Subject: Servo motor for our belt axes

We supply belt-driven axes to machine builders, who bolt them into packaging and handling machines. We need a totally enclosed AC servo motor for them, 1,500 a year.

It must give 5 N m continuously and 15 N m for up to 3 s, at speeds up to 3,000 rpm. Our amplifier runs on 230 V and gives 7 A continuously and 20 A for 3 s. The motor sits on an aluminium plate of 305 x 305 x 12.7 mm in air at 40 °C. It often holds a load at standstill, and must warn the amplifier before any winding overheats. Axes creep, so keep the detent torque under 0.1 N m.

The plate has a 63.5 mm recess, 5 mm deep, and takes either 5/16 inch bolts on an 88.9 mm square or 1/4-20 screws on an 82.55 mm circle. Our pulleys need a 15.875 mm shaft with a 3/16 inch square key, reaching 52.4 mm past the mounting face. Pulley and hub weigh 2 kg. The belt pulls 400 N, 31 mm in front of the face, with up to 150 N of thrust either way. Bearings should last 10,000 hours at full speed.

Our cables have MS-type plugs: shell 16 with four sockets for power and earth, and shell 18 with ten sockets for 5 V, ground, A, B, index (1,000 lines), three commutation signals and a temperature contact.

Keep the motor inside a 120 mm square, except for the connectors, which may reach 85 mm above the axis. It may be 270 mm deep behind the face and weigh 8.5 kg. Dust and splashing water are normal: IP54.

We know yours is a small machine and winding shop, with hand assembly and no die-casting tools.

The designer's answer:

**What the axis asks for**

5 N m at 3,000 rpm is 5 × 314 = 1.57 kW at the shaft. Three cases set the sizes: continuous torque sets the heat, 15 N m with the belt pull sets the shaft, and pull plus thrust at full speed sets the bearings.

Torque grows with rotor diameter squared times length, so I'd like a fat motor. The bolt square stops me. Its holes lie 62.9 mm from the axis, and a 5/16 inch hexagon head reaches in to about 55.5 mm. A 110 mm tube would leave half a millimetre beside it. A 101.6 mm tube leaves nearly 5 mm, so I take that and find the torque in length.

**Magnets, teeth and copper**

I choose a permanent-magnet rotor with eight poles inside twelve teeth, one coil round each tooth. A distributed winding would use the flux slightly better, but its end turns cross several teeth and pile up, which costs length and hand work. Here each end turn stands only 13 mm beyond the iron.

The stack is 100 mm long with a 54 mm bore. The magnets are 3 mm thick and reach 52 mm diameter; 0.4 mm of glass banding leaves a 0.6 mm running gap. At 5 N m the shear on the magnets is 5 / (2π × 0.026² × 0.1) = 12 kPa, modest for a motor without a fan.

I estimate 1.26 mWb a pole, still to be measured. Four coils of 25 turns in series, with winding factor 0.866 and skew factor 0.966, link 0.105 Wb. Times four pole pairs, that gives 0.89 N m per ampere and 162 V between lines at 3,000 rpm, which leaves room under 230 V. Rated torque plus iron drag takes just under 6 A.

Each turn is two 0.8 mm wires, or 1.0 mm², so the copper carries 6 A/mm². A mean turn of 252 mm gives 0.43 ohm a phase cold and 0.58 hot: 3 × 6² × 0.58 = 63 W. The iron works at 200 Hz, so I use 0.5 mm electrical steel, M400-50A, and expect a similar loss.

Twelve teeth and eight poles detent every 15°. I split the magnets into two rows of 50 mm and turn one row 7.5° from the other, so their detents oppose. It costs 3.4% of the torque. Lugs on two pinned balance rings place the magnets, so no one measures angles at the bench.

**A tube between two castings**

One cast frame would need a deep 95 mm bore in a casting that is closed at one end. I use a turned 6061 tube between a front flange and a rear housing, both A356, pulled together by four outside tie bolts. Iron castings would turn about 1.4 kg of aluminium into 3.8 kg and take the motor past 8.5 kg.

At 3 N m an M5 tie bolt pulls about 3 / (0.2 × 0.005) = 3 kN. Four of them give the tube's front face 12,000 × 0.15 × 0.049 = 88 N m of grip, against 15 N m. The 2 mm dowel only sets the angle.

The stack is bonded into the tube and cured at 130 °C. The tube then shrinks about 0.12 mm more than the steel across the diameter, which keeps the bond pressed and the heat path to the flange closed.

**Shaft and bearings**

Above 15.875 mm the next bearing bore is 17 mm, so the front bearing is a 6203. It is held both ways: outer ring between a shoulder and a screwed plate, inner ring between a shoulder and a circlip. The 6202 behind floats against an 80 N wave spring, because shaft and frame grow differently.

The bearings are 170.5 mm apart. Belt and pulley, 420 N at 44.5 mm overhang, put 530 N on the front one; the rotor adds about 11 N. Thrust and spring add 230 N endwise. The equivalent load is 0.56 × 541 + 1.75 × 230 = 705 N, and (9,550 / 705)³ million turns is about 14,000 hours.

The circlip groove, 16.2 mm at its root, sees 16.2 N m of bending: 39 MPa, or 50 MPa combined with peak torque. Allowing three times for the sharp groove, reversed bending is near 116 MPa. C45 endures about 250.

**Telling the amplifier where the rotor is**

An encoder with commutation tracks would save a board but needs setting by angle whenever it is changed. I use a plain 1,000-line kit encoder and, on a board beside it, three Hall latches (not drawn) facing an eight-pole ring. The ring's hub sits on a flat of the shaft and fits one way only, so commutation needs no setting.

At standstill one phase can carry 1.41 times the rms current and twice the heat, and a single thermostat on another phase could miss it. So each phase has one, opening at 140 °C, all in series.

Winding leads and thermostat leads pass the bearing wall through separate grommeted windows, each to its own keyed plug. Ties hold them to the side walls, away from the turning ring. Earth has its own screw in the housing. I expect the air there to reach 110 °C at worst, so the plugs are 125 °C types and the encoder a 120 °C grade.

**Making 1,500 a year**

Without die-casting tools, flange and housing are sand cast, with 1° draft and a single core for the housing's room; seats and faces are machined. The 300,000 laminations justify a progressive die, and 6,000 tie bolts justify heading and thread rolling. End insulators are moulded in PPS-GF40, which locates the wire for the winder. Slot liners and wedges are PPSU profiles cut to length. Shaft, hubs, rings and cover are turned; the bearing plate is laser cut; the connector gaskets are die cut. Magnets, bearings, seal, encoder, connectors and warning labels are bought.

**Putting it together**

The front bearing goes into the flange under its plate. The finished rotor is pressed into it while a sleeve backs the inner ring, and the circlip goes on through the seal bore. The stator is then lowered over the magnets on a guide. Its plugs go through the windows as the housing closes, and the tie bolts are tightened crosswise. Encoder, board, connectors, magnet ring and cover follow, then seal, key and labels. In service, four cover screws open the electronics.

**Check against the brief**

- 5 N m continuous: to be tested. I estimate the frame near 97 °C and the winding near 110 °C. A frame that hot burns at a touch, and a machine may hide either side of the motor, so the rear housing has a hot-surface label on both. The manual, still to be written, must tell machine builders to keep hands off the motor without shutting off its air.
- Holding at standstill: not shown. 5 N m can put 5 / 0.89 × 1.41 = 7.9 A steadily through one phase. The buyer must say whether the amplifier's 7 A is an rms figure that allows this, and the winding's heat must be tested there.
- 15 N m within 20 A: to be tested. I expect 18 A with some saturation. The power pins are rated 13 A lasting, so 3 s peaks on them need testing too.
- 3,000 rpm on 230 V: to be tested. The back voltage is 162 V by calculation; whether the rest also drives peak current through the winding's inductance at full speed is open.
- Detent under 0.1 N m: to be tested.
- Overheating warning: one contact per phase is fitted; its response at stall is to be tested.
- Plate, shaft and key: met. The 63.5 mm pilot stands 4 mm into the 5 mm recess; the flange has 8.3 mm holes on the 88.9 mm square and 1/4-20 threads on the 82.55 mm circle; the 15.875 mm shaft reaches 52.4 mm and has a 3/16 inch key.
- Cables: shells and pin counts match. Insert arrangement and pin order are to be agreed with the buyer before release.
- Belt pull, pulley and thrust: met on strength, at 116 MPa in the circlip groove against about 250. Rearward thrust above the spring's 80 N takes up the front bearing's end play.
- 10,000 hours: met on fatigue, at 14,000. Grease life near 100 °C is to be tested.
- Size: met. 108 mm square (limit 120), 242 mm deep (270), connectors 74 mm above the axis (85).
- Mass: about 7.5 kg estimated, to be weighed.
- IP54: to be tested. Every joint has an O-ring, gasket, lip or press fit, and the outside threaded holes are blind. The shaft lip runs on unhardened steel, so its wear in dust needs testing too.

Some weak spots remain. The floating bearing's aluminium seat opens when hot and may wear. That stays open: its hot clearance must be worked out, and the seat given a steel sleeve if the ring can creep. The housing's angle is set by a fixture, not a pin. The encoder's set screw is reached only with the feedback connector off. The corner mounting bolts must be turned from the side, in front of the rear housing.

design.py (build123d, millimetres) builds the pieces and their assembly, and ends with product, the parts list, where each made piece names the folder of its shop programs. Its other words: bodies: what moves as one, the first standing still; joins: how the copies of a body hold; joints: a tree, each at 0 in the pose drawn; flexible: thin and springy; cables: drawn only; order: each copy with the way it comes from, and how far; show: about six seconds of the product at work; stands: false if it is held, hung or bolted down; mounted: what a wall, door or bench holds; in_place: wound, tied or threaded where it sits; carries: the load of its use; yearly: how many are made in a year; spec: the ratings, loads, sizes and flows of such a product; drives: what moves each axis; tools: tool points with their payload; tolerances: datums, sizes and fits that matter, by piece. Part 1 of 2:

FILE: design.py
"""Brushless AC servo motor, 4 inch frame: 12 slots, 8 poles, Hall commutation and an incremental encoder."""
import math

from build123d import *


# Round pieces have their axis on Z, pointing to the rear, with Y up. Sizes that end in _AT are measured back from the mounting face.
DRAFT = 1
SLOPE = math.tan(math.radians(DRAFT))
LEAD = 0.5  # lead-in chamfer
CAST_R, CAST_STOCK = 3, 2
SPIGOT_PLAY = 0.03
KEY_PRESS, HUB_PRESS, SEAL_PRESS = 0.04, 0.04, 0.1  # interferences
BOND = 0.05  # glue line

# Tapped holes: major diameter, pitch, tap drill
M3, M4, M5 = (3, 0.5, 2.5), (4, 0.7, 3.3), (5, 0.8, 4.2)
UNC = (6.35, 1.27, 5.1)  # 1/4-20 UNC
M4_CLEAR, M5_CLEAR = 4.5, 5.5
M3_TAPPED, M3_DRILLED, M4_TAPPED, M4_DRILLED = 8.5, 10, 10.5, 13

# Front flange: it mounts by its corner holes or by its tapped holes, and its pilot centres it either way
FLANGE_W, FLANGE_T, FLANGE_R = 108, 13.5, 4
AXIS_HEIGHT = FLANGE_W / 2
CORNER_D, CORNER_BEVEL = 147, 3
PILOT_D, PILOT_H, PILOT_EDGE = 63.5, 4, 0.8  # 2 1/2 inch register of the face mount for 4 inch motors
MOUNT_SQUARE, MOUNT_HOLE, MOUNT_MOUTH = 88.9, 8.3, 9  # 3 1/2 inch bolt square; the pilot is larger than that of NEMA 42
FACE_CIRCLE, FACE_THREAD, FACE_DEPTH = 82.55, 10, 13  # 3 1/4 inch circle of the same face mount
POCKET_W, POCKET_DEPTH, POCKET_RISE = 12.5, 7, 1.2
SPIGOT_L = 6
THROAT_D, THROAT_AT, RELIEF_D = 26, 5, 34

# Shaft seal, 5/8 x 1 1/8 x 1/4 inch
SEAL_BORE, SEAL_W, SEAL_RIM = 28.575, 6.35, 1.6
SEAL_SHEET, SEAL_GRIP = 0.8, 0.4
GARTER_D, GARTER_CORD, GARTER_Z = 21.8, 1.4, 2.4

# Bearings to ISO 15: bore, outside, width, inner ring
FRONT_BEARING, REAR_BEARING = (17, 40, 12, 24.4), (15, 35, 11, 21.4)  # 6203 and 6202
FRONT_BEARING_AT, REAR_BEARING_AT = 7.5, 178.5
BEARING_EDGE, BEARING_PLAY = 0.6, 0.05
JOURNAL_OVER, SEAT_OVER = 0.005, 0.01  # the middle of k5 on the journals, and of H6 in the seats
RETAINER_AT = FRONT_BEARING_AT + FRONT_BEARING[2]
RETAINER_NIP = 0.3  # the outer ring stands proud of its seat
RETAINER_D, RETAINER_T, RETAINER_CIRCLE = 65, 5, 52
WAVE_OD, WAVE_ID, WAVE_T, WAVES, WAVE_FITTED, WAVE_SQUEEZE = 34, 27, 0.45, 3, 2.5, 0.3
WAVE_AT = REAR_BEARING_AT + REAR_BEARING[2]

# Circlips to DIN 471: groove's root, thickness, groove's width, lug
BEARING_CLIP, ROTOR_CLIP = (16.2, 1, 1.1, 3.8), (22.9, 1.2, 1.3, 4.4)  # for 17 and 24 mm

# Stator tube, 4 inch
TUBE_D, TUBE_L = 101.6, 147.5
TUBE_FRONT_BORE, TUBE_BORE = 93, 95
DOWEL_D, DOWEL_L, DOWEL_R, DOWEL_DEPTH = 2, 8, 48.7, 4
DOWEL_SLIP, DOWEL_ROOM = 2.2, 5.5
ORING_CORD = 1.5
GROOVE_FROM, GROOVE_W, GROOVE_DEPTH = 1.6, 2.15, 1.15

# Tie bolts
TIE_CIRCLE, TIE_ANGLE = 111, 31.5
TIE_X, TIE_Y = TIE_CIRCLE / 2 * math.sin(math.radians(TIE_ANGLE)), TIE_CIRCLE / 2 * math.cos(math.radians(TIE_ANGLE))
TIE_SHANK, TIE_HEAD_D, TIE_HEAD_H, TIE_EDGE = 4.5, 8, 4, 0.4
TIE_L, TIE_THREAD, TIE_SOCKET, TIE_SOCKET_DEPTH = 169, 12, 4, 2.3
TIE_WASHER = (5.3, 9, 1)  # ISO 7092
TIE_TAPPED, TIE_DRILLED, TIE_BOSS_D, TIE_BOSS_L = 12, 15, 12, 20

# Rear housing; its own z counts from its front face
HOUSING_AT, HOUSING_L, HOUSING_W, HOUSING_R, HOUSING_EDGE = 165, 66, 104.6, 6, 1.5
PARTING, TOP = 14, 51
COLLAR_D, COLLAR_L = 103, HOUSING_AT - FLANGE_T - TUBE_L
RECESS_D, MOUTH_D = 87, 80  # for the winding's links in front, and for the cover behind
ROOM_W, ROOM_TOP, ROOM_R, ROOM_FROM, ROOM_TO = 90, 42, 8, 7, 56
NEST_D, NEST_FACE, NEST_HOLE, NEST_ENTRY, NEST_FROM = 56, 30, 25, 39, 12  # bearing nest
NEST_FLOOR = WAVE_AT + WAVE_FITTED - HOUSING_AT
ENCODER_AT = HOUSING_AT + NEST_FACE
BOSS_D, BOSS_R, BOARD_ANGLES, EARTH_ANGLE = 10, 33, (250, 290), 210
PAD_D, PAD_FACE = 97, 67
WINDOW_L, WINDOW_W, WINDOW_R = 22, 11, 36.2  # the stator's plugs pass through
POWER_WINDOW, THERMOSTAT_WINDOW = 140, 30  # mains and signal leads have one each
GROMMET_WALL, GROMMET_LIP, GROMMET_BARB = 1, 1, 0.5
SADDLE_W, SADDLE_T = 12.5, 3  # cable tie mounts
STRAP_BORE, STRAP_T, STRAP_W = 5.4, 1, 2.5
LOOM_TIE, POWER_TIE, THERMOSTAT_TIE = (1, 212, 21), (-1, 207.5, 8), (1, 202, 8)  # side wall, station, height over the axis

# Plugs between the stator's leads and the receptacles: ways, pitch, the socket's length, the plug's grip
POWER_LINE, THERMOSTAT_LINE = (3, 4.2, 20, 10), (2, 3, 14, 7)
LINE_WALL, LINE_LATCH, LINE_ABOVE = 1.2, 1.6, 8  # the socket ends so far above its tie

# Receptacles, MIL-C-5015 MS3102: place across, thread, pitch, flange, hole spacing, hole in the housing
FEEDBACK = (23, 28.575, 1.411, 35, 27, 26)  # shell 18, 1 1/8-18 UNEF
POWER = (-23, 25.4, 1.27, 32.5, 24.6, 23)  # shell 16, 1-20 UNEF
RECEPTACLE_AT = 207.5
SHELL_FLANGE, SHELL_H, SHELL_WALL, SHELL_NECK = 3, 22.2, 2, 0.7
SHELL_THREAD = (9, 19.5)
SHELL_BACK, INSERT_TOP, CUP_END = 7, 7, 11
SHELL_TAPPED, SHELL_DRILLED = 5.2, 6.2  # blind, so that no water follows the screws
PIN_D, FEEDBACK_PIN_TOP = 1.6, 19
POWER_PIN_TOP = 15
FEEDBACK_PINS = [(x, y) for y, row in ((-5, (-5, 0, 5)), (0, (-7.5, -2.5, 2.5, 7.5)), (5, (-5, 0, 5))) for x in row]
POWER_PINS = [(0, 4), (-4, 0), (4, 0), (0, -4)]
GASKET_T, GASKET_FITTED, GASKET_OVER, GASKET_HOLE = 1, 0.8, 1, 3.4

# What each contact and each way of a plug carries, from the first on; wires and board follow these lists
POWER_NETS = ("U", "V", "W", "EARTH")
FEEDBACK_NETS = ("THERMOSTAT_1", "THERMOSTAT_2", "HALL_W", "HALL_U", "+5V", "GND", "HALL_V", "A", "B", "INDEX")
POWER_WAYS, THERMOSTAT_WAYS = ("U", "W", "V"), ("THERMOSTAT_1", "THERMOSTAT_2")
HALL_WAYS = ("HALL_U", "HALL_V", "+5V", "GND", "HALL_W")
ENCODER_WAYS = ("GND", "INDEX", "A", "+5V", "B")

# Encoder cover; its own z counts from its seat
COVER_D, COVER_L, COVER_EDGE = TUBE_D, 10, 1
COVER_HOLLOW, COVER_BACK = 70, 4
COVER_CIRCLE, COVER_SINK_D, COVER_SINK = 89, 8, 5.5
COVER_TAPPED, COVER_DRILLED = 7.2, 8.4  # blind, and outside the O-ring
COVER_AT = HOUSING_AT + PAD_FACE

# Rating plate
PLATE_L, PLATE_H, PLATE_T, PLATE_R, PLATE_AT, PLATE_RISE = 38, 30, 0.3, 1, 200, 29.5

# Hot-surface labels, one on each side and level with the rating plate's station
LABEL_SIDE, LABEL_T, LABEL_R, LABEL_RISE = 30, 0.2, 2, -8

# Stator
STACK_AT, SHEETS, SHEET_T = 40, 200, 0.5
STACK_L = SHEETS * SHEET_T
STACK_END = STACK_AT + STACK_L
STACK_D, STACK_BORE = TUBE_BORE - 2 * BOND, 54
SLOTS, TOOTH_W = 12, 7.5
SLOT_PITCH = 360 / SLOTS
SLOT_TOP, SLOT_FLOOR, SLOT_MOUTH, SLOT_R = 28.8, 42, 2.6, 1
NOTCH_D, NOTCH_ANGLE = 3, 60  # lines the sheets up
# Class H insulation for 230 V: every path from copper to iron, and from phase to phase, is over 2.5 mm long
LINER_T, LINER_OVER = 0.5, 3
WEDGE_T, WEDGE_W, WEDGE_FOOT, WEDGE_OVER = 0.5, 6.8, 5, 9
LINER_L, WEDGE_L = STACK_L + 2 * LINER_OVER, STACK_L + 2 * WEDGE_OVER
INSULATOR_T, INSULATOR_D, INSULATOR_BORE = 1.5, 90, 55
FENCE_BORE, FENCE_H, GUARD_R, GUARD_W = 86, 9, 28.4, 7.4
COIL_FROM, COIL_GAP, COIL_R, CROWN_STEP = 29.8, 0.1, 1, 0.1
CROWN_AXIS = LINER_OVER + LINER_T  # over the stack, so that the wire turns beyond the liner's end
COIL_HALF = STACK_L / 2 + LINER_OVER - CROWN_STEP
COIL_SIDE = WEDGE_T / 2 + COIL_GAP  # from the middle of the slot
THERMOSTAT_R, THERMOSTAT_SIZE, SLEEVE_T = 35.5, (10, 5, 2.4), 1
END_LEAD, SERIES_LEAD = 2, 4  # where a thermostat's leads leave it, from its middle
POWER_D, LINK_D, SLEEVED_D, SIGNAL_D = 2.2, 2, 1.6, 1  # wires, over the insulation
SENSED_COILS = (0, 1, 2)  # one of each phase, near the star point
TERMINAL_T, TERMINAL_L, TERMINAL_BARREL = 0.8, 13, 3.6  # earth terminal
EARTH_WASHER = (4.3, 9, 0.5)  # DIN 137

# Shaft: 5/8 inch extension with a 3/16 inch square key to ANSI B17.1
SHAFT_D, SHAFT_OUT = 15.875, 52.4
KEY_W, KEY_L, KEY_END, KEY_R, KEY_ANGLE = 4.76, 35, -13.5, 1.6, 163
KEY_FLOOR, KEYSEAT_W = 5.2, KEY_W - KEY_PRESS  # the key is tight in the shaft and slides in a standard hub
CENTRE_D, CENTRE_ANGLE = 6.3, 60
JOURNAL_AT, BODY_D, COLLAR_AT, SHAFT_COLLAR_D, HUB_BORE = 4, 22, 29, 27, 24
HUB_LAND, WAIST_D, WAIST_RAMP = 12, 23.5, 2  # the hub grips at its two ends only
SHOULDER_AT, SHOULDER_D = 173, 20
STUB_AT, STUB_D, STUB_PLAY, SHAFT_END, TAIL_CENTRE_D = 191, 10, 0.01, 218.5, 5.5
FLAT_AT, FLAT_R, FLAT_CUTTER, FLAT_ANGLE = 203.5, 4, 10, KEY_ANGLE - 90  # one pair of poles from the key

# Rotor: pins clock the balance rings, and their lugs place the magnets, with a north pole in line with the key
HUB_D, RING_D, RING_T = 46, 52, 5
POLES, MAGNET_L, MAGNET_T, MAGNET_ARC = 8, 50, 3, 39
POLE_PITCH = 360 / POLES
ROW_SKEW = 180 / math.lcm(SLOTS, POLES)  # half a cogging period between the two rows, so that their detents cancel
ROW_GAP = 0.6  # room for the scatter of magnets and hub
HUB_L = 2 * MAGNET_L + ROW_GAP
HUB_AT, HUB_END = STACK_AT - ROW_GAP / 2, STACK_END + ROW_GAP / 2
LUG_W, LUG_H, LUG_BORE = 2.2, 3, 46.4
ROTOR_PIN_D, ROTOR_PIN_L = 3, 8
ROTOR_PIN_HOLE, ROTOR_PIN_DEPTH, ROTOR_PIN_DRILL, ROTOR_PIN_DRILLED = 2.98, 5.5, 2.8, 6.1
RING_SLOT_W, RING_SLOT_TO = 3.04, 15
ROTOR_PINS_AT = (HUB_AT - RING_T / 2, HUB_END + RING_T / 2)
BAND_T = 0.4
ROTOR_CLIP_AT = HUB_END + RING_T + 0.3

# Commutation target: its seat takes the shaft's flat, so it goes on one way only, with its poles in line with the rotor's
TARGET_D, TARGET_BOSS, TARGET_T, TARGET_RING_T = 50, 36, 3, 4
TARGET_NECK_D, TARGET_NECK_L, TARGET_SEAT = 20, 5, 8
TARGET_FLAT, TARGET_RELIEF, TARGET_LEAD = FLAT_R + 0.05, 3.2, 2
TARGET_FLAT_W = 2 * math.sqrt((STUB_D / 2) ** 2 - TARGET_FLAT ** 2)
TARGET_L = TARGET_NECK_L + TARGET_T + TARGET_RING_T
TARGET_AT = SHAFT_END - TARGET_SEAT + TARGET_L

# Commutation board
BOARD_D, BOARD_BORE, BOARD_W, BOARD_T, BOARD_HOLE, BOARD_CORNER = 78, 38, 34, 1.6, 3.2, 1
SPACER_D, SPACER_H, HEADER_R = 6, 11, 34.5
BOARD_AT = ENCODER_AT + SPACER_H

# Five-way headers: pitch, length, width, height
HALL_HEADER, ENCODER_HEADER = (2, 14.1, 4, 5.6), (1.5, 10, 3.5, 4.5)  # the first is a Harwin Datamate L-Tek
WAYS, HEADER_WALL, HEADER_FLOOR, PLUG_END, PLUG_PROUD, PLUG_KEY = len(HALL_WAYS), 0.5, 1.6, 0.75, 2.2, 0.75

# Kit encoder
ENCODER_D, ENCODER_H, ENCODER_CIRCLE, ENCODER_EAR, ENCODER_BASE = 35, 14, 46, 7, 3
ENCODER_HUB_D, DISC_D, DISC_Z, SET_SCREW_Z, SET_SCREW_L = 16, 29, 5, 10.5, 4
OUTLET_R, OUTLET_Z, OUTLET_ANGLE = 20, 11, 25


def polar(r, angle):
    return r * math.cos(math.radians(angle)), r * math.sin(math.radians(angle))


def circle_of(d, count, first):
    return [polar(d / 2, first + 360 * k / count) for k in range(count)]


def corners(x, y):
    return [(x, y), (-x, y), (-x, -y), (x, -y)]


MOUNT_HOLES = corners(MOUNT_SQUARE / 2, MOUNT_SQUARE / 2)
FACE_HOLES = circle_of(FACE_CIRCLE, 4, 45)
TIE_HOLES = corners(TIE_X, TIE_Y)
RETAINER_HOLES = circle_of(RETAINER_CIRCLE, 3, 90)
COVER_HOLES = circle_of(COVER_CIRCLE, 4, 45)
ENCODER_HOLES = circle_of(ENCODER_CIRCLE, 2, 0)
BOARD_HOLES = [polar(BOSS_R, a) for a in BOARD_ANGLES]
EARTH_HOLE = polar(BOSS_R, EARTH_ANGLE)
WINDOWS = [Rot(0, 0, angle - 90) * Pos(0, WINDOW_R) for angle in (POWER_WINDOW, THERMOSTAT_WINDOW)]
OUTLET = Location(Plane.YZ.rotated((0, 0, OUTLET_ANGLE))) * Pos(0, OUTLET_Z, OUTLET_R - ENCODER_HEADER[3])

# The shaft's steps from the tip back: diameter, from, to
SHAFT_STEPS = [
    (SHAFT_D, -SHAFT_OUT, JOURNAL_AT),
    (FRONT_BEARING[0] + JOURNAL_OVER, JOURNAL_AT, RETAINER_AT),
    (BODY_D, RETAINER_AT, COLLAR_AT),
    (SHAFT_COLLAR_D, COLLAR_AT, HUB_AT - RING_T),
    (HUB_BORE + HUB_PRESS, HUB_AT - RING_T, HUB_END + 2 * RING_T),
    (BODY_D, HUB_END + 2 * RING_T, SHOULDER_AT),
    (SHOULDER_D, SHOULDER_AT, REAR_BEARING_AT),
    (REAR_BEARING[0] + JOURNAL_OVER, REAR_BEARING_AT, STUB_AT),
    (STUB_D - STUB_PLAY, STUB_AT, SHAFT_END),
]
CLIP_GROOVES = [(BEARING_CLIP[0], FRONT_BEARING_AT - BEARING_CLIP[2], FRONT_BEARING_AT), (ROTOR_CLIP[0], ROTOR_CLIP_AT, ROTOR_CLIP_AT + ROTOR_CLIP[2])]
WAIST = [(HUB_BORE / 2 + LEAD, HUB_END - HUB_LAND + WAIST_RAMP), (WAIST_D / 2, HUB_END - HUB_LAND - WAIST_RAMP),
         (WAIST_D / 2, HUB_AT + HUB_LAND + WAIST_RAMP), (HUB_BORE / 2 + LEAD, HUB_AT + HUB_LAND - WAIST_RAMP)]


def half_section(points):
    """A closed outline of (radius, z) points, to revolve about Z."""
    with BuildSketch(Plane.XZ) as section:
        Polygon(*points, align=None)
    return section.sketch


def ring_section(bore, outside, start, end, edge=0):
    with BuildSketch(Plane.XZ) as section:
        with Locations(((bore + outside) / 4, (start + end) / 2)):
            Rectangle((outside - bore) / 2, end - start)
        if edge:
            chamfer(section.vertices(), edge)
    return section.sketch


def spigot_outline(bore, root, tip):
    """A spigot for a bore, from its root to its tip, with the O-ring groove."""
    r, way = (bore - SPIGOT_PLAY) / 2, math.copysign(1, tip - root)
    near, far = root + way * GROOVE_FROM, root + way * (GROOVE_FROM + GROOVE_W)
    return [(r, root), (r, near), (r - GROOVE_DEPTH, near), (r - GROOVE_DEPTH, far), (r, far), (r, tip - way * LEAD), (r - LEAD, tip)]


def drafted_square(width, radius, z, parting):
    """The section at z of a square casting that is widest at its parting."""
    lean = abs(z - parting) * SLOPE
    with BuildSketch(Plane.XY.offset(z)) as section:
        RectangleRounded(width - 2 * lean, width - 2 * lean, radius - lean)
    return section.sketch


def make_front_flange():
    back, seat, seal_floor = RETAINER_AT - RETAINER_NIP, (FRONT_BEARING[1] + SEAT_OVER) / 2, SEAL_W - PILOT_H
    with BuildPart() as flange:
        extrude(drafted_square(FLANGE_W, FLANGE_R, 0, 0), FLANGE_T, taper=DRAFT)
        revolve(half_section([(CORNER_D / 2, 0), (CORNER_D / 2 + CORNER_BEVEL, 0), (CORNER_D / 2 + CORNER_BEVEL, CORNER_BEVEL)]), Axis.Z, mode=Mode.SUBTRACT)
        # Pilot and tube spigot
        revolve(half_section([(0, -PILOT_H), (PILOT_D / 2 - PILOT_EDGE, -PILOT_H), (PILOT_D / 2, PILOT_EDGE - PILOT_H), (PILOT_D / 2, 0), (0, 0)]), Axis.Z)
        revolve(half_section([(0, FLANGE_T), *spigot_outline(TUBE_FRONT_BORE, FLANGE_T, back), (0, back)]), Axis.Z)
        # Seal bore, throat and bearing seat
        revolve(half_section([
            (0, -PILOT_H), (SEAL_BORE / 2 + LEAD, -PILOT_H), (SEAL_BORE / 2, LEAD - PILOT_H), (SEAL_BORE / 2, seal_floor),
            (THROAT_D / 2, seal_floor), (THROAT_D / 2, THROAT_AT), (RELIEF_D / 2, THROAT_AT), (RELIEF_D / 2, FRONT_BEARING_AT),
            (seat, FRONT_BEARING_AT), (seat, back - LEAD), (seat + LEAD, back), (0, back)]), Axis.Z, mode=Mode.SUBTRACT)
        # Pockets for the tie bolts' heads, open to the edge
        with BuildSketch():
            with Locations(*corners(TIE_X, TIE_Y + POCKET_RISE + POCKET_W / 2)):
                SlotCenterToCenter(POCKET_W, POCKET_W, rotation=90)
        extrude(amount=POCKET_DEPTH, mode=Mode.SUBTRACT)
        with Locations(*TIE_HOLES):
            Hole(M5_CLEAR / 2)
        with Locations(*[Pos(x, y) * Rot(180, 0, 0) for x, y in MOUNT_HOLES]):
            CounterSinkHole(MOUNT_HOLE / 2, MOUNT_MOUTH / 2, FLANGE_T, 90)
        with Locations(*[Pos(x, y) * Rot(180, 0, 0) for x, y in FACE_HOLES]):
            CounterBoreHole(UNC[2] / 2, UNC[0] / 2, FACE_THREAD, FACE_DEPTH)
            CounterSinkHole(UNC[2] / 2, UNC[0] / 2 + LEAD, FACE_THREAD, 90)
        with Locations(*[(x, y, back) for x, y in RETAINER_HOLES]):
            CounterBoreHole(M4[2] / 2, M4[0] / 2, M4_TAPPED, M4_DRILLED)
        with Locations((0, -DOWEL_R, FLANGE_T)):
            Hole(DOWEL_D / 2, DOWEL_DEPTH)
    return flange.part


def make_stator_tube():
    front, rear, outside, shoulder = TUBE_FRONT_BORE / 2, TUBE_BORE / 2, TUBE_D / 2, STACK_AT - FLANGE_T
    with BuildPart() as tube:
        revolve(half_section([
            (front + LEAD, 0), (outside - LEAD, 0), (outside, LEAD), (outside, TUBE_L - LEAD), (outside - LEAD, TUBE_L),
            (rear + LEAD, TUBE_L), (rear, TUBE_L - 2 * LEAD), (rear, shoulder), (front, shoulder), (front, 2 * LEAD)]), Axis.Z)
        with Locations((0, -DOWEL_R)):
            Hole(DOWEL_SLIP / 2, DOWEL_ROOM)
    return tube.part


def housing_block():
    """The rear housing's cast outside."""
    with BuildPart() as block:
        widest = drafted_square(HOUSING_W, HOUSING_R, PARTING, PARTING)
        extrude(widest, HOUSING_L - PARTING, taper=DRAFT)
        extrude(drafted_square(HOUSING_W, HOUSING_R, 0, PARTING), PARTING, taper=-DRAFT)
        fillet(block.edges().group_by(Axis.Z)[-1], HOUSING_EDGE)
    return block.part


def housing_room(stock=0):
    """The cored room, with the bearing nest and its bosses standing into it; stock is left on their faces and in the mouth."""
    with BuildPart() as room:
        with BuildSketch(Plane.XY.offset(ROOM_FROM)):
            with Locations((0, ROOM_TOP)):
                RectangleRounded(ROOM_W, ROOM_W / 2 + ROOM_TOP, ROOM_R, align=(Align.CENTER, Align.MAX))
        extrude(amount=ROOM_TO - ROOM_FROM)
        with BuildSketch() as nest:
            Circle(NEST_D / 2)
            for angle in (*BOARD_ANGLES, EARTH_ANGLE):
                with Locations(polar(BOSS_R - BOSS_D / 2, angle)):
                    SlotCenterToCenter(BOSS_D, BOSS_D, rotation=angle)
            fillet([v for v in nest.vertices() if v.center().length < NEST_D / 2 + LEAD and v.Y < -1], CAST_R - LEAD)
        extrude(amount=NEST_FACE + stock, mode=Mode.SUBTRACT)
        fillet(room.edges().group_by(Axis.Z)[0] + room.edges().group_by(Axis.Z)[-1], CAST_R - 1)
        with BuildSketch():
            with Locations(*[(x, y) for x, y in TIE_HOLES if y < 0]):
                Circle(TIE_BOSS_D / 2)
        extrude(amount=TIE_BOSS_L, mode=Mode.SUBTRACT)
        with BuildSketch(Plane.XY.offset(ROOM_TO - CAST_R)):
            Circle(MOUTH_D / 2 - CAST_STOCK)
        extrude(amount=PAD_FACE + stock - ROOM_TO + CAST_R)
    return room.part


def nest_outline():
    """From the spigot's tip inward: the recess, the way in, and the seat of the floating bearing."""
    tip, recess, entry, seat = -COLLAR_L - SPIGOT_L, RECESS_D / 2, NEST_ENTRY / 2, (REAR_BEARING[1] + SEAT_OVER) / 2
    return [(recess + LEAD, tip), (recess, tip + LEAD), (recess, 0), (entry + LEAD, 0), (entry, LEAD), (entry, NEST_FROM - 2), (seat, NEST_FROM), (seat, NEST_FLOOR)]


def mouth_outline():
    return [(MOUTH_D / 2 + LEAD, PAD_FACE), (MOUTH_D / 2, PAD_FACE - 2 * LEAD), (MOUTH_D / 2, ROOM_TO - 2)]


def make_rear_housing():
    top = Plane((0, TOP, RECEPTACLE_AT - HOUSING_AT), x_dir=(1, 0, 0), z_dir=(0, 1, 0))
    tip = -COLLAR_L - SPIGOT_L
    with BuildPart() as housing:
        add(housing_block())
        # Collar and tube spigot
        revolve(half_section([
            (0, 0), (COLLAR_D / 2, 0), (COLLAR_D / 2, LEAD - COLLAR_L), (COLLAR_D / 2 - LEAD, -COLLAR_L),
            *spigot_outline(TUBE_BORE, -COLLAR_L, tip), (0, tip)]), Axis.Z)
        # Pad for the cover
        revolve(half_section([(0, HOUSING_L), (PAD_D / 2 + 1, HOUSING_L), (PAD_D / 2, PAD_FACE), (0, PAD_FACE)]), Axis.Z)
        add(housing_room(), mode=Mode.SUBTRACT)
        # Bores from both ends
        revolve(half_section([(0, tip), *nest_outline(), (NEST_HOLE / 2, NEST_FLOOR), (NEST_HOLE / 2, NEST_FACE), (0, NEST_FACE)]), Axis.Z, mode=Mode.SUBTRACT)
        revolve(half_section([(0, PAD_FACE), *mouth_outline(), (0, ROOM_TO - 2)]), Axis.Z, mode=Mode.SUBTRACT)
        # Flat top with the receptacles' holes
        with BuildSketch(top):
            Rectangle(2 * HOUSING_W, 2 * HOUSING_L)
        extrude(amount=HOUSING_R, mode=Mode.SUBTRACT)
        for across, _, _, _, spacing, hole in (FEEDBACK, POWER):
            with Locations(Location(top) * Pos(across, 0)):
                Hole(hole / 2, TOP - ROOM_TOP + CAST_R)
                with GridLocations(spacing, spacing, 2, 2):
                    CounterBoreHole(M3[2] / 2, M3[0] / 2, SHELL_TAPPED, SHELL_DRILLED)
        with Locations(*[Pos(x, y) * Rot(180, 0, 0) for x, y in TIE_HOLES]):
            CounterBoreHole(M5[2] / 2, M5[0] / 2, TIE_TAPPED, TIE_DRILLED)
        # Windows for the stator's leads
        with BuildSketch():
            with Locations(*WINDOWS):
                SlotOverall(WINDOW_L, WINDOW_W)
        extrude(amount=ROOM_FROM + 1, mode=Mode.SUBTRACT)
        with Locations(Plane.XY.offset(NEST_FACE)):
            with Locations(*ENCODER_HOLES, *BOARD_HOLES):
                CounterBoreHole(M3[2] / 2, M3[0] / 2, M3_TAPPED, M3_DRILLED)
            with Locations(EARTH_HOLE):
                CounterBoreHole(M4[2] / 2, M4[0] / 2, M4_TAPPED, M4_DRILLED)
        with Locations(*[(x, y, PAD_FACE) for x, y in COVER_HOLES]):
            CounterBoreHole(M4[2] / 2, M4[0] / 2, COVER_TAPPED, COVER_DRILLED)
    return housing.part


def make_encoder_cover():
    rim, hollow, floor = COVER_D / 2, COVER_HOLLOW / 2, COVER_L - COVER_BACK
    with BuildPart() as cover:
        revolve(half_section([
            (0, COVER_L), (rim - COVER_EDGE, COVER_L), (rim, COVER_L - COVER_EDGE), (rim, LEAD), (rim - LEAD, 0), *spigot_outline(MOUTH_D, 0, -SPIGOT_L),
            (hollow + LEAD, -SPIGOT_L), (hollow, LEAD - SPIGOT_L), (hollow, floor), (0, floor)]), Axis.Z)
        with Locations(*[(x, y, COVER_L) for x, y in COVER_HOLES]):
            CounterBoreHole(M4_CLEAR / 2, COVER_SINK_D / 2, COVER_SINK)
    return cover.part


def tie_bolt_outline(tip_d):
    """From the tip to the top of the head; tip_d is the diameter over the thread."""
    shank, head = TIE_SHANK / 2, TIE_HEAD_D / 2
    thread = [(tip_d / 2, TIE_THREAD - TIE_L), (shank, TIE_THREAD - TIE_L)] if tip_d > TIE_SHANK else []
    return [(0, -TIE_L), (tip_d / 2 - TIE_EDGE, -TIE_L), (tip_d / 2, TIE_EDGE - TIE_L), *thread, (shank, -TIE_EDGE), (shank + TIE_EDGE, 0),
            (head, 0), (head, TIE_HEAD_H - TIE_EDGE), (head - TIE_EDGE, TIE_HEAD_H), (0, TIE_HEAD_H)]


def make_tie_bolt():
    with BuildPart() as bolt:
        revolve(half_section(tie_bolt_outline(M5[0])), Axis.Z)
        with BuildSketch(Plane.XY.offset(TIE_HEAD_H)):
            RegularPolygon(TIE_SOCKET / 2, 6, major_radius=False)
        extrude(amount=-TIE_SOCKET_DEPTH, mode=Mode.SUBTRACT)
    return bolt.part


def centre_depth(d):
    return d / 2 / math.tan(math.radians(CENTRE_ANGLE / 2))


def shaft_outline(ground=(), stock=0):
    """From the tip to the rear end, with a lead-in on every step; stock is left on the steps that are ground."""
    points = []
    for k, (d, start, end) in enumerate(SHAFT_STEPS):
        before, after = SHAFT_STEPS[k - 1][0] if k else 0, SHAFT_STEPS[k + 1][0] if k + 1 < len(SHAFT_STEPS) else 0
        over = stock * (k in ground)
        r, edge = d / 2 + over, LEAD + over
        if 0 < d - before < 4 * LEAD:
            points += [(r, start + 3 * LEAD)]
        else:
            points += [(r - edge, start), (r, start + edge)] if before < d else [(r, start)]
        points += [(r, end - edge), (r - edge, end)] if after < d else [(r, end)]
    return points


def key_outline(width, length, plane):
    """The key or its seat: the inner end, at the plane's origin, has round corners."""
    with BuildSketch(plane) as outline:
        Rectangle(width, length, align=(Align.CENTER, Align.MAX))
        fillet(outline.vertices().group_by(Axis.Y)[-1], KEY_R)
    return outline.sketch


def make_shaft():
    with BuildPart() as shaft:
        revolve(half_section([
            (0, centre_depth(CENTRE_D) - SHAFT_OUT), (CENTRE_D / 2, -SHAFT_OUT), *shaft_outline(),
            (TAIL_CENTRE_D / 2, SHAFT_END), (0, SHAFT_END - centre_depth(TAIL_CENTRE_D))]), Axis.Z)
        revolve(half_section(WAIST), Axis.Z, mode=Mode.SUBTRACT)
        for root, start, end in CLIP_GROOVES:
            revolve(ring_section(root, SHAFT_COLLAR_D, start, end), Axis.Z, mode=Mode.SUBTRACT)
        with Locations((0, 0, SHAFT_END)):
            CounterBoreHole(M4[2] / 2, M4[0] / 2, M4_TAPPED, M4_DRILLED)
        extrude(key_outline(KEYSEAT_W, SHAFT_OUT, Plane((KEY_FLOOR, 0, KEY_END), x_dir=(0, 1, 0), z_dir=(1, 0, 0))), KEY_W, mode=Mode.SUBTRACT)
        # Holes for the balance rings' pins, in line with the keyway
        with Locations(*[Pos(HUB_BORE / 2, 0, z) * Rot(0, 90, 0) for z in ROTOR_PINS_AT]):
            CounterBoreHole(ROTOR_PIN_DRILL / 2, ROTOR_PIN_HOLE / 2, ROTOR_PIN_DEPTH, ROTOR_PIN_DRILLED)
        # Flat for the encoder's set screw and the target's seat
        with BuildSketch(Plane.YZ):
            with Locations((-FLAT_R - FLAT_CUTTER / 2, SHAFT_END)):
                SlotCenterToCenter(2 * (SHAFT_END - FLAT_AT), FLAT_CUTTER, rotation=90)
        extrude(amount=STUB_D, both=True, mode=Mode.SUBTRACT)
    return shaft.part


def make_key():
    with BuildPart() as key:
        extrude(key_outline(KEY_W, KEY_L, Plane.YZ), KEY_W)
        chamfer(key.edges().group_by(Axis.X)[-1], 0.2)
    return key.part


def plain_ring(bore, outside, length, edge=0):
    with BuildPart() as ring:
        revolve(ring_section(bore, outside, 0, length, edge), Axis.Z)
    return ring.part


def make_rotor_hub():
    return plain_ring(HUB_BORE, HUB_D, HUB_L, LEAD)


def make_balance_ring():
    """Its lugs stand half the skew off its slot, so two rings that face each other set the two rows of magnets apart by the whole skew."""
    outside, inside, top = RING_D / 2, LUG_BORE / 2, RING_T + LUG_H
    with BuildPart() as lugs:
        revolve(half_section([(inside, RING_T), (outside, RING_T), (outside, top - LEAD), (outside - LEAD, top), (inside + LEAD, top), (inside, top - LEAD)]), Axis.Z)
        with BuildSketch(Plane.XY.offset(RING_T)):
            with PolarLocations(outside, POLES, (POLE_PITCH + ROW_SKEW) / 2):
                Rectangle(RING_D - HUB_D + 2, LUG_W)
        extrude(amount=LUG_H, mode=Mode.INTERSECT)
    bore = HUB_BORE / 2
    with BuildPart() as ring:
        revolve(half_section([(bore + LEAD, 0), (outside - LEAD, 0), (outside, LEAD), (outside, RING_T), (bore + LEAD, RING_T), (bore, RING_T - LEAD), (bore, LEAD)]), Axis.Z)
        add(lugs.part)
        with BuildSketch():
            Rectangle(RING_SLOT_TO, RING_SLOT_W, align=(Align.MIN, Align.CENTER))
        extrude(amount=RING_T, mode=Mode.SUBTRACT)
    return ring.part


def make_rotor_magnet():
    with BuildPart() as magnet:
        revolve(ring_section(HUB_D + BOND, HUB_D + 2 * MAGNET_T, 0, MAGNET_L), Axis.Z, MAGNET_ARC)
    return magnet.part


def make_rotor_band():
    return plain_ring(HUB_D + 2 * MAGNET_T, HUB_D + 2 * (MAGNET_T + BAND_T), HUB_L)


def target_outline():
    """The target hub's outside, from its rear face to its front face."""
    neck, boss, disc, shoulder = TARGET_NECK_D / 2, TARGET_BOSS / 2 - BOND, TARGET_D / 2, TARGET_NECK_L + TARGET_T
    return [(neck - LEAD, 0), (neck, LEAD), (neck, TARGET_NECK_L), (disc - LEAD, TARGET_NECK_L), (disc, TARGET_NECK_L + LEAD),
            (disc, shoulder), (boss, shoulder), (boss, TARGET_L - LEAD), (boss - LEAD, TARGET_L)]


def make_target_hub():
    mouth = STUB_D / 2 + LEAD
    with BuildPart() as hub:
        revolve(half_section([(M4_CLEAR / 2, 0), *target_outline(), (mouth, TARGET_L), (mouth - TARGET_LEAD, TARGET_L - TARGET_LEAD), (M4_CLEAR / 2, TARGET_L - TARGET_LEAD)]), Axis.Z)
        # D-shaped seat, relieved at both ends of its flat
        with BuildSketch(Plane.XY.offset(TARGET_L)):
            Circle(STUB_D / 2)
            with Locations((TARGET_FLAT, 0)):
                Rectangle(STUB_D, STUB_D, align=(Align.MIN, Align.CENTER), mode=Mode.SUBTRACT)
            with Locations((TARGET_FLAT - TARGET_RELIEF / 2, 0)):
                SlotCenterToCenter(TARGET_FLAT_W, TARGET_RELIEF, rotation=90)
        extrude(amount=-TARGET_SEAT, mode=Mode.SUBTRACT)
    return hub.part


def make_commutation_magnet():
    return plain_ring(TARGET_BOSS, TARGET_D, TARGET_RING_T, LEAD)


def slot_flank(along, inset=0):
    """Half the slot's width at a distance from the axis; the teeth have parallel sides."""
    half = math.radians(SLOT_PITCH / 2)
    return along * math.tan(half) - (TOOTH_W / 2 + inset) / math.cos(half)


def slot_outline():
    """One slot along +X, from inside the bore and back: x, y, corner radius."""
    side = [(STACK_BORE / 2 - 1, SLOT_MOUTH / 2, 0), (SLOT_TOP, SLOT_MOUTH / 2, 0), (SLOT_TOP, slot_flank(SLOT_TOP), 0), (SLOT_FLOOR, slot_flank(SLOT_FLOOR), SLOT_R)]
    return [(x, -y, r) for x, y, r in side] + side[::-1]


def slotted_ring(outside, bore):
    with BuildSketch() as slot:
        Polygon(*[(x, y) for x, y, _ in slot_outline()], align=None)
        fillet(slot.vertices().group_by(Axis.X)[-1], SLOT_R)
    with BuildSketch() as ring:
        Circle(outside / 2)
        Circle(bore / 2, mode=Mode.SUBTRACT)
        with PolarLocations(0, SLOTS, SLOT_PITCH / 2):
            add(slot.sketch, mode=Mode.SUBTRACT)
    return ring.sketch


def make_stator_lamination():
    with BuildPart() as lamination:
        extrude(slotted_ring(STACK_D, STACK_BORE), SHEET_T)
        with Locations(polar(STACK_D / 2, NOTCH_ANGLE)):
            Hole(NOTCH_D / 2)
    return lamination.part


def make_slot_liner():
    """It lines the whole slot; its lips lie under the tooth tips as far as the mouth."""
    with BuildSketch() as outline:
        for inset, mode in ((0, Mode.ADD), (LINER_T, Mode.SUBTRACT)):
            top, floor = SLOT_TOP + inset, SLOT_FLOOR - inset
            with BuildSketch(mode=mode) as skin:
                Polygon((top, -slot_flank(top, inset)), (floor, -slot_flank(floor, inset)), (floor, slot_flank(floor, inset)), (top, slot_flank(top, inset)), align=None)
                fillet(skin.vertices().group_by(Axis.X)[-1], SLOT_R - inset)
        with Locations((SLOT_TOP, 0)):
            Rectangle(4 * LINER_T, SLOT_MOUTH, mode=Mode.SUBTRACT)
    with BuildPart() as liner:
        extrude(outline.sketch, LINER_L)
    return liner.part


def wedge_outline():
    top, floor, head, web, foot = SLOT_TOP + LINER_T, SLOT_FLOOR - LINER_T, WEDGE_W / 2, WEDGE_T / 2, WEDGE_FOOT / 2
    side = [(top, head), (top + WEDGE_T, head), (top + WEDGE_T, web), (floor - WEDGE_T, web), (floor - WEDGE_T, foot), (floor, foot)]
    return [(x, -y) for x, y in side] + side[::-1]


def make_slot_wedge():
    """Wedge and phase separator in one: its head laps the liner's lips, its web parts the two coils and their end turns, and its foot laps the liner's floor."""
    with BuildPart() as wedge:
        with BuildSketch():
            Polygon(*wedge_outline(), align=None)
        extrude(amount=WEDGE_L)
    return wedge.part


def insulator_coring():
    """The hollow under one crown."""
    with BuildPart() as coring:
        with BuildSketch(Plane.YZ.offset(GUARD_R + INSULATOR_T / 2)):
            Trapezoid(TOOTH_W - 2 * INSULATOR_T, CROWN_AXIS + INSULATOR_T, 83, align=(Align.CENTER, Align.MIN))
        extrude(amount=FENCE_BORE / 2 - GUARD_R - INSULATOR_T)
    return coring.part


def make_end_insulator():
    guard, fence = GUARD_R, FENCE_BORE / 2
    lean, height = FENCE_H * SLOPE, INSULATOR_T + FENCE_H
    with BuildPart() as tooth:
        # A raised half-round crown for the wire, and a guard that keeps it out of the bore
        with BuildSketch(Plane.YZ.offset(guard)):
            with Locations((0, CROWN_AXIS)):
                Circle(TOOTH_W / 2 - CROWN_STEP)
                Rectangle(TOOTH_W, TOOTH_W, align=(Align.CENTER, Align.MAX), mode=Mode.SUBTRACT)
                Trapezoid(TOOTH_W - CROWN_STEP, CROWN_AXIS - INSULATOR_T, 90 - math.degrees(math.atan2(CROWN_STEP / 2, CROWN_AXIS - INSULATOR_T)), align=(Align.CENTER, Align.MAX))
        extrude(amount=fence + INSULATOR_T / 2 - guard)
        with BuildSketch():
            with Locations((guard, 0)):
                Rectangle(INSULATOR_T, GUARD_W)
        extrude(amount=height, taper=DRAFT)
    coring = insulator_coring()
    with BuildPart() as insulator:
        extrude(slotted_ring(INSULATOR_D, INSULATOR_BORE), INSULATOR_T)
        revolve(half_section([(fence, INSULATOR_T), (fence + INSULATOR_T, INSULATOR_T), (fence + INSULATOR_T - lean, height), (fence + lean, height)]), Axis.Z)
        with PolarLocations(0, SLOTS):
            add(tooth.part)
            add(coring, mode=Mode.SUBTRACT)
    return insulator.part


def coil_reach(along):
    """How far a coil stands from the middle of its tooth, at a distance from the axis."""
    half = math.radians(SLOT_PITCH / 2)
    return along * math.tan(half) - COIL_SIDE / math.cos(half)


def make_stator_coil():
    """25 turns round one tooth, drawn as one body"""
    inner, half = TOOTH_W / 2 + LINER_T, math.radians(SLOT_PITCH / 2)
    floor = SLOT_FLOOR - LINER_T - WEDGE_T - COIL_GAP
    corner = floor * math.cos(half) + COIL_SIDE * math.sin(half)
    with BuildPart() as coil:
        with BuildSketch(Plane.XY.offset(COIL_HALF)) as side:
            Polygon((COIL_FROM, inner), (floor / math.cos(half) - inner * math.tan(half), inner), (corner, coil_reach(corner)), (COIL_FROM, coil_reach(COIL_FROM)), align=None)
            fillet(side.vertices(), COIL_R)
        revolve(axis=Axis((0, 0, COIL_HALF), (1, 0, 0)), revolution_arc=180)
        leg = extrude(side.sketch, -COIL_HALF)
        mirror(leg, Plane.XZ)
        mirror(about=Plane.XY)
    return coil.part


# On the crest of a rear end turn, seen from the middle of its coil
CREST = Pos(THERMOSTAT_R, 0, COIL_HALF + coil_reach(THERMOSTAT_R)) * Rot(0, -SLOT_PITCH / 2, 0)


def make_thermostat():
    _, width, height = THERMOSTAT_SIZE
    with BuildPart() as thermostat:
        with Locations((0, 0, SLEEVE_T)):
            Box(*THERMOSTAT_SIZE, align=(Align.CENTER, Align.CENTER, Align.MIN))
        # Insulating outlets for the leads
        with BuildSketch(Plane.XZ):
            with Locations(((END_LEAD + SERIES_LEAD) / 2, SLEEVE_T + height / 2)):
                SlotCenterToCenter(SERIES_LEAD - END_LEAD, SLEEVED_D)
        extrude(amount=width / 2 + SLEEVE_T, both=True)
    return thermostat.part


def make_thermostat_sleeve():
    """Closed all round the switch, tight on its outlets, and bedded on the end turn."""
    length, width, height = (size + 2 * SLEEVE_T for size in THERMOSTAT_SIZE)
    switch, coil = make_thermostat(), CREST.inverse() * make_stator_coil()
    with BuildPart() as sleeve:
        with BuildSketch(Plane.XY.offset(height)):
            RectangleRounded(length, width, SLEEVE_T)
        extrude(amount=-height - SLEEVE_T)
        add(coil, mode=Mode.SUBTRACT)
        add(switch, mode=Mode.SUBTRACT)
    return sleeve.part


def make_bearing_retainer():
    with BuildPart() as retainer:
        with BuildSketch():
            Circle(RETAINER_D / 2)
            Circle(RELIEF_D / 2, mode=Mode.SUBTRACT)
        extrude(amount=RETAINER_T)
        with Locations(*RETAINER_HOLES):
            Hole(M4_CLEAR / 2)
    return retainer.part


def ball_track(bearing, play=0):
    bore, outside, width, _ = bearing
    with BuildSketch(Plane.XZ) as track:
        with Locations(((bore + outside) / 4, width / 2)):
            Circle((outside - bore) / 7 + play)
    return track.sketch


def make_inner_ring(bearing):
    bore, _, width, race = bearing
    with BuildPart() as ring:
        revolve(ring_section(bore, race, 0, width, BEARING_EDGE), Axis.Z)
        revolve(ball_track(bearing, BEARING_PLAY), Axis.Z, mode=Mode.SUBTRACT)
    return ring.part


def make_outer_ring(bearing):
    """With the balls and shields as one ring"""
    _, outside, width, race = bearing
    with BuildPart() as ring:
        revolve(ring_section(race + 2 * BEARING_PLAY, outside, 0, width, BEARING_EDGE), Axis.Z)
        revolve(ball_track(bearing), Axis.Z)
    return ring.part


def make_circlip(size):
    root, thickness, _, lug = size
    with BuildPart() as clip:
        with BuildSketch():
            with Locations((-0.4, 0)):
                Circle((root + lug) / 2)
            with Locations(*[polar((root + lug) / 2, a) for a in (15, -15)]):
                Circle(lug / 2 - 0.1)
                Circle(0.85, mode=Mode.SUBTRACT)
            Circle(root / 2, mode=Mode.SUBTRACT)
            Rectangle(root, 2, align=(Align.MIN, Align.CENTER), mode=Mode.SUBTRACT)
        extrude(amount=thickness)
    return clip.part


def make_wave_spring():
    """One open turn of flat wire with three waves, drawn just over its fitted height"""
    swing = (WAVE_FITTED + WAVE_SQUEEZE - WAVE_T) / 2
    with BuildPart() as spring:
        for angle in range(5, 360, 10):
            with BuildSketch(Plane.XZ.rotated((0, 0, angle))):
                with Locations(((WAVE_OD + WAVE_ID) / 4, WAVE_T / 2 + swing * (1 - math.cos(math.radians(WAVES * angle))))):
                    Rectangle((WAVE_OD - WAVE_ID) / 2, WAVE_T)
        loft()
    return spring.part


def make_seal_case():
    outside = (SEAL_BORE + SEAL_PRESS) / 2
    with BuildPart() as case:
        revolve(half_section([(outside - SEAL_RIM, 0), (outside, 0), (outside, SEAL_W - LEAD), (outside - LEAD, SEAL_W),
                              (outside - SEAL_SHEET, SEAL_W), (outside - SEAL_SHEET, SEAL_SHEET), (outside - SEAL_RIM, SEAL_SHEET)]), Axis.Z)
    return case.part


def make_seal_lip():
    outside, shaft = (SEAL_BORE + SEAL_PRESS) / 2 - SEAL_SHEET, SHAFT_D / 2
    with BuildPart() as lip:
        revolve(half_section([
            (shaft + 0.5, 1), (shaft + 2, 1), (shaft + 2.4, 2), (shaft + 2, 4.5), (outside - 1, 4.5), (outside - 1, SEAL_SHEET), (outside, SEAL_SHEET),
            (outside, SEAL_W - LEAD), (shaft + 0.8, SEAL_W - LEAD), (shaft - SEAL_GRIP / 2, 2.4), (shaft - SEAL_GRIP / 2, 2)]), Axis.Z)
    return lip.part


def make_seal_spring():
    """The garter round the lip, drawn as a plain ring"""
    with BuildPart() as spring:
        with Locations((0, 0, GARTER_Z)):
            Torus(GARTER_D / 2, GARTER_CORD / 2)
    return spring.part


def make_o_ring(tube_bore):
    """Stretched into its groove."""
    with BuildPart() as ring:
        Torus((tube_bore - SPIGOT_PLAY) / 2 - GROOVE_DEPTH + ORING_CORD / 2, ORING_CORD / 2)
    return ring.part


def make_receptacle_shell(size):
    _, thread, _, flange, spacing, hole = size
    crest, neck, bore, (start, end) = thread / 2, thread / 2 - SHELL_NECK, thread / 2 - SHELL_WALL, SHELL_THREAD
    with BuildPart() as shell:
        with BuildSketch():
            RectangleRounded(flange, flange, (flange - spacing) / 2)
            Circle(bore, mode=Mode.SUBTRACT)
            with GridLocations(spacing, spacing, 2, 2):
                Circle(GASKET_HOLE / 2, mode=Mode.SUBTRACT)
        extrude(amount=SHELL_FLANGE)
        revolve(half_section([
            (bore, -SHELL_BACK), (hole / 2 - 0.2, -SHELL_BACK), (hole / 2 - 0.2, 0), (neck, 0), (neck, start - SHELL_NECK), (crest, start),
            (crest, end), (neck, end + SHELL_NECK), (neck, SHELL_H), (bore + LEAD, SHELL_H), (bore, SHELL_H - LEAD)]), Axis.Z)
        # Polarising key
        with Locations((0, -bore, INSERT_TOP)):
            Box(1.6, 2, SHELL_H - INSERT_TOP - 2, align=(Align.CENTER, Align.CENTER, Align.MIN))
    return shell.part


def make_receptacle_insert(size, pins):
    with BuildPart() as insert:
        with BuildSketch(Plane.XY.offset(-SHELL_BACK)):
            Circle(size[1] / 2 - SHELL_WALL)
            with Locations(*pins):
                Circle(PIN_D / 2, mode=Mode.SUBTRACT)
        extrude(amount=SHELL_BACK + INSERT_TOP)
    return insert.part


def make_contact(top):
    with BuildPart() as contact:
        revolve(half_section([(0, -CUP_END), (1.3, -CUP_END), (1.3, -SHELL_BACK), (PIN_D / 2, -SHELL_BACK), (PIN_D / 2, top), (0, top)]), Axis.Z)
        fillet(contact.edges().group_by(Axis.Z)[-1], 0.6)
    return contact.part


def make_receptacle_gasket(size):
    _, _, _, flange, spacing, hole = size
    with BuildPart() as gasket:
        with BuildSketch():
            RectangleRounded(flange + 2 * GASKET_OVER, flange + 2 * GASKET_OVER, GASKET_OVER)
            Circle(hole / 2, mode=Mode.SUBTRACT)
            with GridLocations(spacing, spacing, 2, 2):
                Circle(GASKET_HOLE / 2, mode=Mode.SUBTRACT)
        extrude(amount=GASKET_T)
    return gasket.part


def make_rating_plate():
    with BuildPart() as plate:
        with BuildSketch():
            RectangleRounded(PLATE_L, PLATE_H, PLATE_R)
        extrude(amount=PLATE_T)
    return plate.part


def make_warning_label():
    with BuildPart() as label:
        with BuildSketch() as outline:
            RegularPolygon(LABEL_SIDE / math.sqrt(3), 3, rotation=90)
            fillet(outline.vertices(), LABEL_R)
        extrude(amount=LABEL_T)
    return label.part


def make_commutation_board():
    with BuildPart() as board:
        with BuildSketch() as outline:
            Circle(BOARD_D / 2)
            Circle(BOARD_BORE / 2, mode=Mode.SUBTRACT)
            Rectangle(BOARD_W, BOARD_D, align=(Align.CENTER, Align.MAX), mode=Mode.INTERSECT)
            fillet(outline.vertices(), BOARD_CORNER)
        extrude(amount=BOARD_T)
        with Locations(*BOARD_HOLES):
            Hole(BOARD_HOLE / 2)
    return board.part


def make_plug(size):
    """Two cut corners key it."""
    pitch, _, width, height = size
    with BuildPart() as plug:
        with BuildSketch(Plane.XY.offset(HEADER_FLOOR)) as outline:
            Rectangle(WAYS * pitch + 2 * PLUG_END, width - 2 * HEADER_WALL)
            chamfer(outline.vertices().group_by(Axis.Y)[0], PLUG_KEY)
        extrude(amount=height + PLUG_PROUD - HEADER_FLOOR)
    return plug.part


def make_header(size):
    _, length, width, height = size
    plug = make_plug(size)
    with BuildPart() as socket:
        with BuildSketch():
            Rectangle(length, width)
        extrude(amount=height)
        add(plug, mode=Mode.SUBTRACT)
    return socket.part


def line_section(size):
    """Width and thickness of a socket on leads."""
    ways, pitch, _, _ = size
    return ways * pitch + 2 * LINE_WALL, pitch + 2 * LINE_WALL


def make_line_plug(size):
    """Its z counts from the wire end of its socket. Two cut corners key its nose; the latch's hook is left off"""
    ways, pitch, length, grip = size
    width, thickness = line_section(size)
    with BuildPart() as plug:
        with BuildSketch(Plane.XY.offset(length)) as nose:
            Rectangle(ways * pitch, pitch)
            chamfer(nose.vertices().group_by(Axis.Y)[0], PLUG_KEY)
        extrude(amount=-length / 2)
        with BuildSketch(Plane.XY.offset(length)):
            Rectangle(width - LINE_WALL, thickness - LINE_WALL)
            Rectangle(pitch, pitch / 2 + LINE_WALL / 2 + LINE_LATCH, align=(Align.CENTER, Align.MIN))
        extrude(amount=grip)
        with BuildSketch(Plane.XY.offset(length)):
            with Locations((0, thickness / 2)):
                Rectangle(pitch, LINE_LATCH - LINE_WALL / 2, align=(Align.CENTER, Align.MIN))
        extrude(amount=-pitch)
    return plug.part


def make_line_socket(size):
    plug = make_line_plug(size)
    with BuildPart() as socket:
        with BuildSketch():
            Rectangle(*line_section(size))
        extrude(amount=size[2])
        add(plug, mode=Mode.SUBTRACT)
    return socket.part

def make_encoder_body():
    hub, disc, plug = ENCODER_HUB_D / 2 + 0.5, DISC_D / 2 + 1, make_plug(ENCODER_HEADER)
    with BuildPart() as body:
        with BuildSketch():
            Circle(ENCODER_D / 2)
        extrude(amount=ENCODER_H)
        fillet(body.edges().group_by(Axis.Z)[-1], 1)
        with BuildSketch():
            SlotCenterToCenter(ENCODER_CIRCLE, ENCODER_EAR)
            with Locations(*ENCODER_HOLES):
                Circle(GASKET_HOLE / 2, mode=Mode.SUBTRACT)
        extrude(amount=ENCODER_BASE)
        # Socket
        with Locations(OUTLET):
            Box(*ENCODER_HEADER[1:], align=(Align.CENTER, Align.CENTER, Align.MIN))
            add(plug, mode=Mode.SUBTRACT)
        revolve(half_section([(0, 0), (hub, 0), (hub, DISC_Z - 1), (disc, DISC_Z - 1), (disc, DISC_Z + 2), (hub, DISC_Z + 2), (hub, ENCODER_H), (0, ENCODER_H)]), Axis.Z, mode=Mode.SUBTRACT)
        # Way in for the set screw and its key
        with BuildSketch(Plane.YZ.rotated((0, 0, FLAT_ANGLE))):
            with Locations((0, SET_SCREW_Z)):
                Circle(2)
        extrude(amount=ENCODER_D, mode=Mode.SUBTRACT)
    return body.part


def make_encoder_disc():
    with BuildPart() as disc:
        revolve(ring_section(STUB_D, ENCODER_HUB_D, 1, ENCODER_H - LEAD, LEAD), Axis.Z)
        revolve(ring_section(ENCODER_HUB_D, DISC_D, DISC_Z, DISC_Z + 1), Axis.Z)
        with BuildSketch(Plane.YZ):
            with Locations((0, SET_SCREW_Z)):
                Circle(M3[0] / 2)
        extrude(amount=ENCODER_HUB_D, mode=Mode.SUBTRACT)
    return disc.part


def make_grommet():
    """A lip in front of the wall, and a barb behind it."""
    with BuildPart() as grommet:
        for over, start, length in ((GROMMET_LIP, 0, GROMMET_LIP), (0, 0, -ROOM_FROM), (GROMMET_BARB, -ROOM_FROM, -GROMMET_LIP)):
            with BuildSketch(Plane.XY.offset(start)):
                SlotOverall(WINDOW_L + 2 * over, WINDOW_W + 2 * over)
                SlotOverall(WINDOW_L - 2 * GROMMET_WALL, WINDOW_W - 2 * GROMMET_WALL, mode=Mode.SUBTRACT)
            extrude(amount=length)
    return grommet.part


def make_cable_tie(socket=None):
    """Round the looms, or drawn tight round a socket; with its mount, as one piece"""
    width, height = line_section(socket) if socket else (STRAP_BORE, STRAP_BORE)
    with BuildPart() as tie:
        with BuildSketch():
            RectangleRounded(SADDLE_W, SADDLE_W, 1)
        extrude(amount=SADDLE_T)
        with BuildSketch(Plane.XZ):
            if socket:
                with Locations((0, SADDLE_T + height / 2)):
                    RectangleRounded(width + 2 * STRAP_T, height + 2 * STRAP_T, STRAP_T)
                    Rectangle(width, height, mode=Mode.SUBTRACT)
            else:
                with Locations((0, SADDLE_T + height / 2 + BOND)):
                    Circle(width / 2 + STRAP_T)
                    Circle(width / 2, mode=Mode.SUBTRACT)
        extrude(amount=STRAP_W / 2, both=True)
    return tie.part


def make_earth_terminal():
    with BuildPart() as terminal:
        with BuildSketch():
            Circle(4)
            Rectangle(3, TERMINAL_L, align=(Align.CENTER, Align.MIN))
            Circle(4.3 / 2, mode=Mode.SUBTRACT)
        extrude(amount=TERMINAL_T)
        with BuildSketch(Plane.XZ.offset(-TERMINAL_L)):
            with Locations((0, TERMINAL_BARREL / 2 + 0.1)):
                Circle(TERMINAL_BARREL / 2)
        extrude(amount=6)
    return terminal.part


def make_cap_screw(length):
    """ISO 4762 M4"""
    with BuildPart() as screw:
        revolve(half_section([(0, -length), (1.55, -length), (2, 0.48 - length), (2, 0), (3.5, 0), (3.5, 3.6), (3.15, 4), (0, 4)]), Axis.Z)
        with BuildSketch(Plane.XY.offset(4)):
            RegularPolygon(1.5, 6, major_radius=False)
        extrude(amount=-2.2, mode=Mode.SUBTRACT)
    return screw.part


def make_button_screw(length):
    """ISO 7380 M4"""
    with BuildPart() as screw:
        revolve(half_section([(0, -length), (1.55, -length), (2, 0.48 - length), (2, 0), (3.8, 0), (3.8, 0.35), (3.45, 0.9), (1.55, 2.2), (0, 2.2)]), Axis.Z)
        with BuildSketch(Plane.XY.offset(2.2)):
            RegularPolygon(1.25, 6, major_radius=False)
        extrude(amount=-1.3, mode=Mode.SUBTRACT)
    return screw.part


def make_pan_screw(length):
    """ISO 7045 M3"""
    with BuildPart() as screw:
        revolve(half_section([(0, -length), (1.15, -length), (1.5, 0.36 - length), (1.5, 0), (2.8, 0), (2.8, 2.4), (0, 2.4)]), Axis.Z)
        fillet(screw.edges().group_by(Axis.Z)[-1], 1.3)
        with BuildSketch(Plane.XY.offset(2.4)):
            Rectangle(2.8, 0.7)
            Rectangle(0.7, 2.8)
        extrude(amount=-1.4, mode=Mode.SUBTRACT)
    return screw.part


def make_set_screw():
    """ISO 4026 M3"""
    with BuildPart() as screw:
        revolve(half_section([(0, -SET_SCREW_L), (1.15, -SET_SCREW_L), (1.5, 0.36 - SET_SCREW_L), (1.5, 0), (0, 0)]), Axis.Z)
        with BuildSketch():
            RegularPolygon(0.75, 6, major_radius=False)
        extrude(amount=-1.2, mode=Mode.SUBTRACT)
    return screw.part


def make_dowel(d, length):
    """ISO 2338"""
    with BuildPart() as dowel:
        with BuildSketch():
            Circle(d / 2)
        extrude(amount=length)
        chamfer(dowel.edges().filter_by(GeomType.CIRCLE), d / 10)
    return dowel.part


def point(y, across=(0, 0)):
    """A place in the product from its station and its place across the axis, seen from the rear."""
    return [-across[0], y, AXIS_HEIGHT + across[1]]


def rearward(y, across=(0, 0), turn=0):
    return Location(Plane(tuple(point(y, across)), x_dir=(-1, 0, 0), z_dir=(0, 1, 0))) * Rot(0, 0, turn)


def forward(y, across=(0, 0), turn=0):
    return Location(Plane(tuple(point(y, across)), x_dir=(1, 0, 0), z_dir=(0, -1, 0))) * Rot(0, 0, turn)


def on_top(size, lift=GASKET_FITTED, offset=(0, 0)):
    return Pos(-size[0] + offset[0], RECEPTACLE_AT + offset[1], AXIS_HEIGHT + TOP + lift)


def on_wall(tie):
    """A tie's mount on a side wall of the room, with its loop level."""
    side, station, rise = tie
    return rearward(station, (side * ROOM_W / 2, rise)) * Rot(0, -90 * side, 0)


def in_line(tie, size):
    """A socket in its tie, with its mouth down and its plug's latch toward the axis."""
    return on_wall(tie) * Pos(0, LINE_ABOVE, SADDLE_T + line_section(size)[1] / 2) * Rot(90, 0, 0)


def on_flank(side, rise):
    """A place on the rear housing's drafted outside, to the right or left of the axis."""
    across = HOUSING_W / 2 - (PLATE_AT - HOUSING_AT - PARTING) * SLOPE
    return Pos(side * across, PLATE_AT, AXIS_HEIGHT + rise) * Rot(0, 0, DRAFT if side > 0 else 180 - DRAFT) * Location(Plane.YZ)


POWER_PLACE, THERMOSTAT_PLACE = in_line(POWER_TIE, POWER_LINE), in_line(THERMOSTAT_TIE, THERMOSTAT_LINE)
CRESTS = [rearward(STACK_AT + STACK_L / 2, turn=k * SLOT_PITCH) * CREST for k in SENSED_COILS]
MAGNET_PLACES = [(y, KEY_ANGLE + way * ROW_SKEW / 2 + k * POLE_PITCH) for y, way in ((HUB_AT, 1), (HUB_END - MAGNET_L, -1)) for k in range(POLES)]  # station, middle
PLATE_PLACE, LABEL_PLACES = on_flank(1, PLATE_RISE), [on_flank(side, LABEL_RISE) for side in (1, -1)]
TERMINAL_PLACE = rearward(ENCODER_AT, EARTH_HOLE, EARTH_ANGLE - 180)
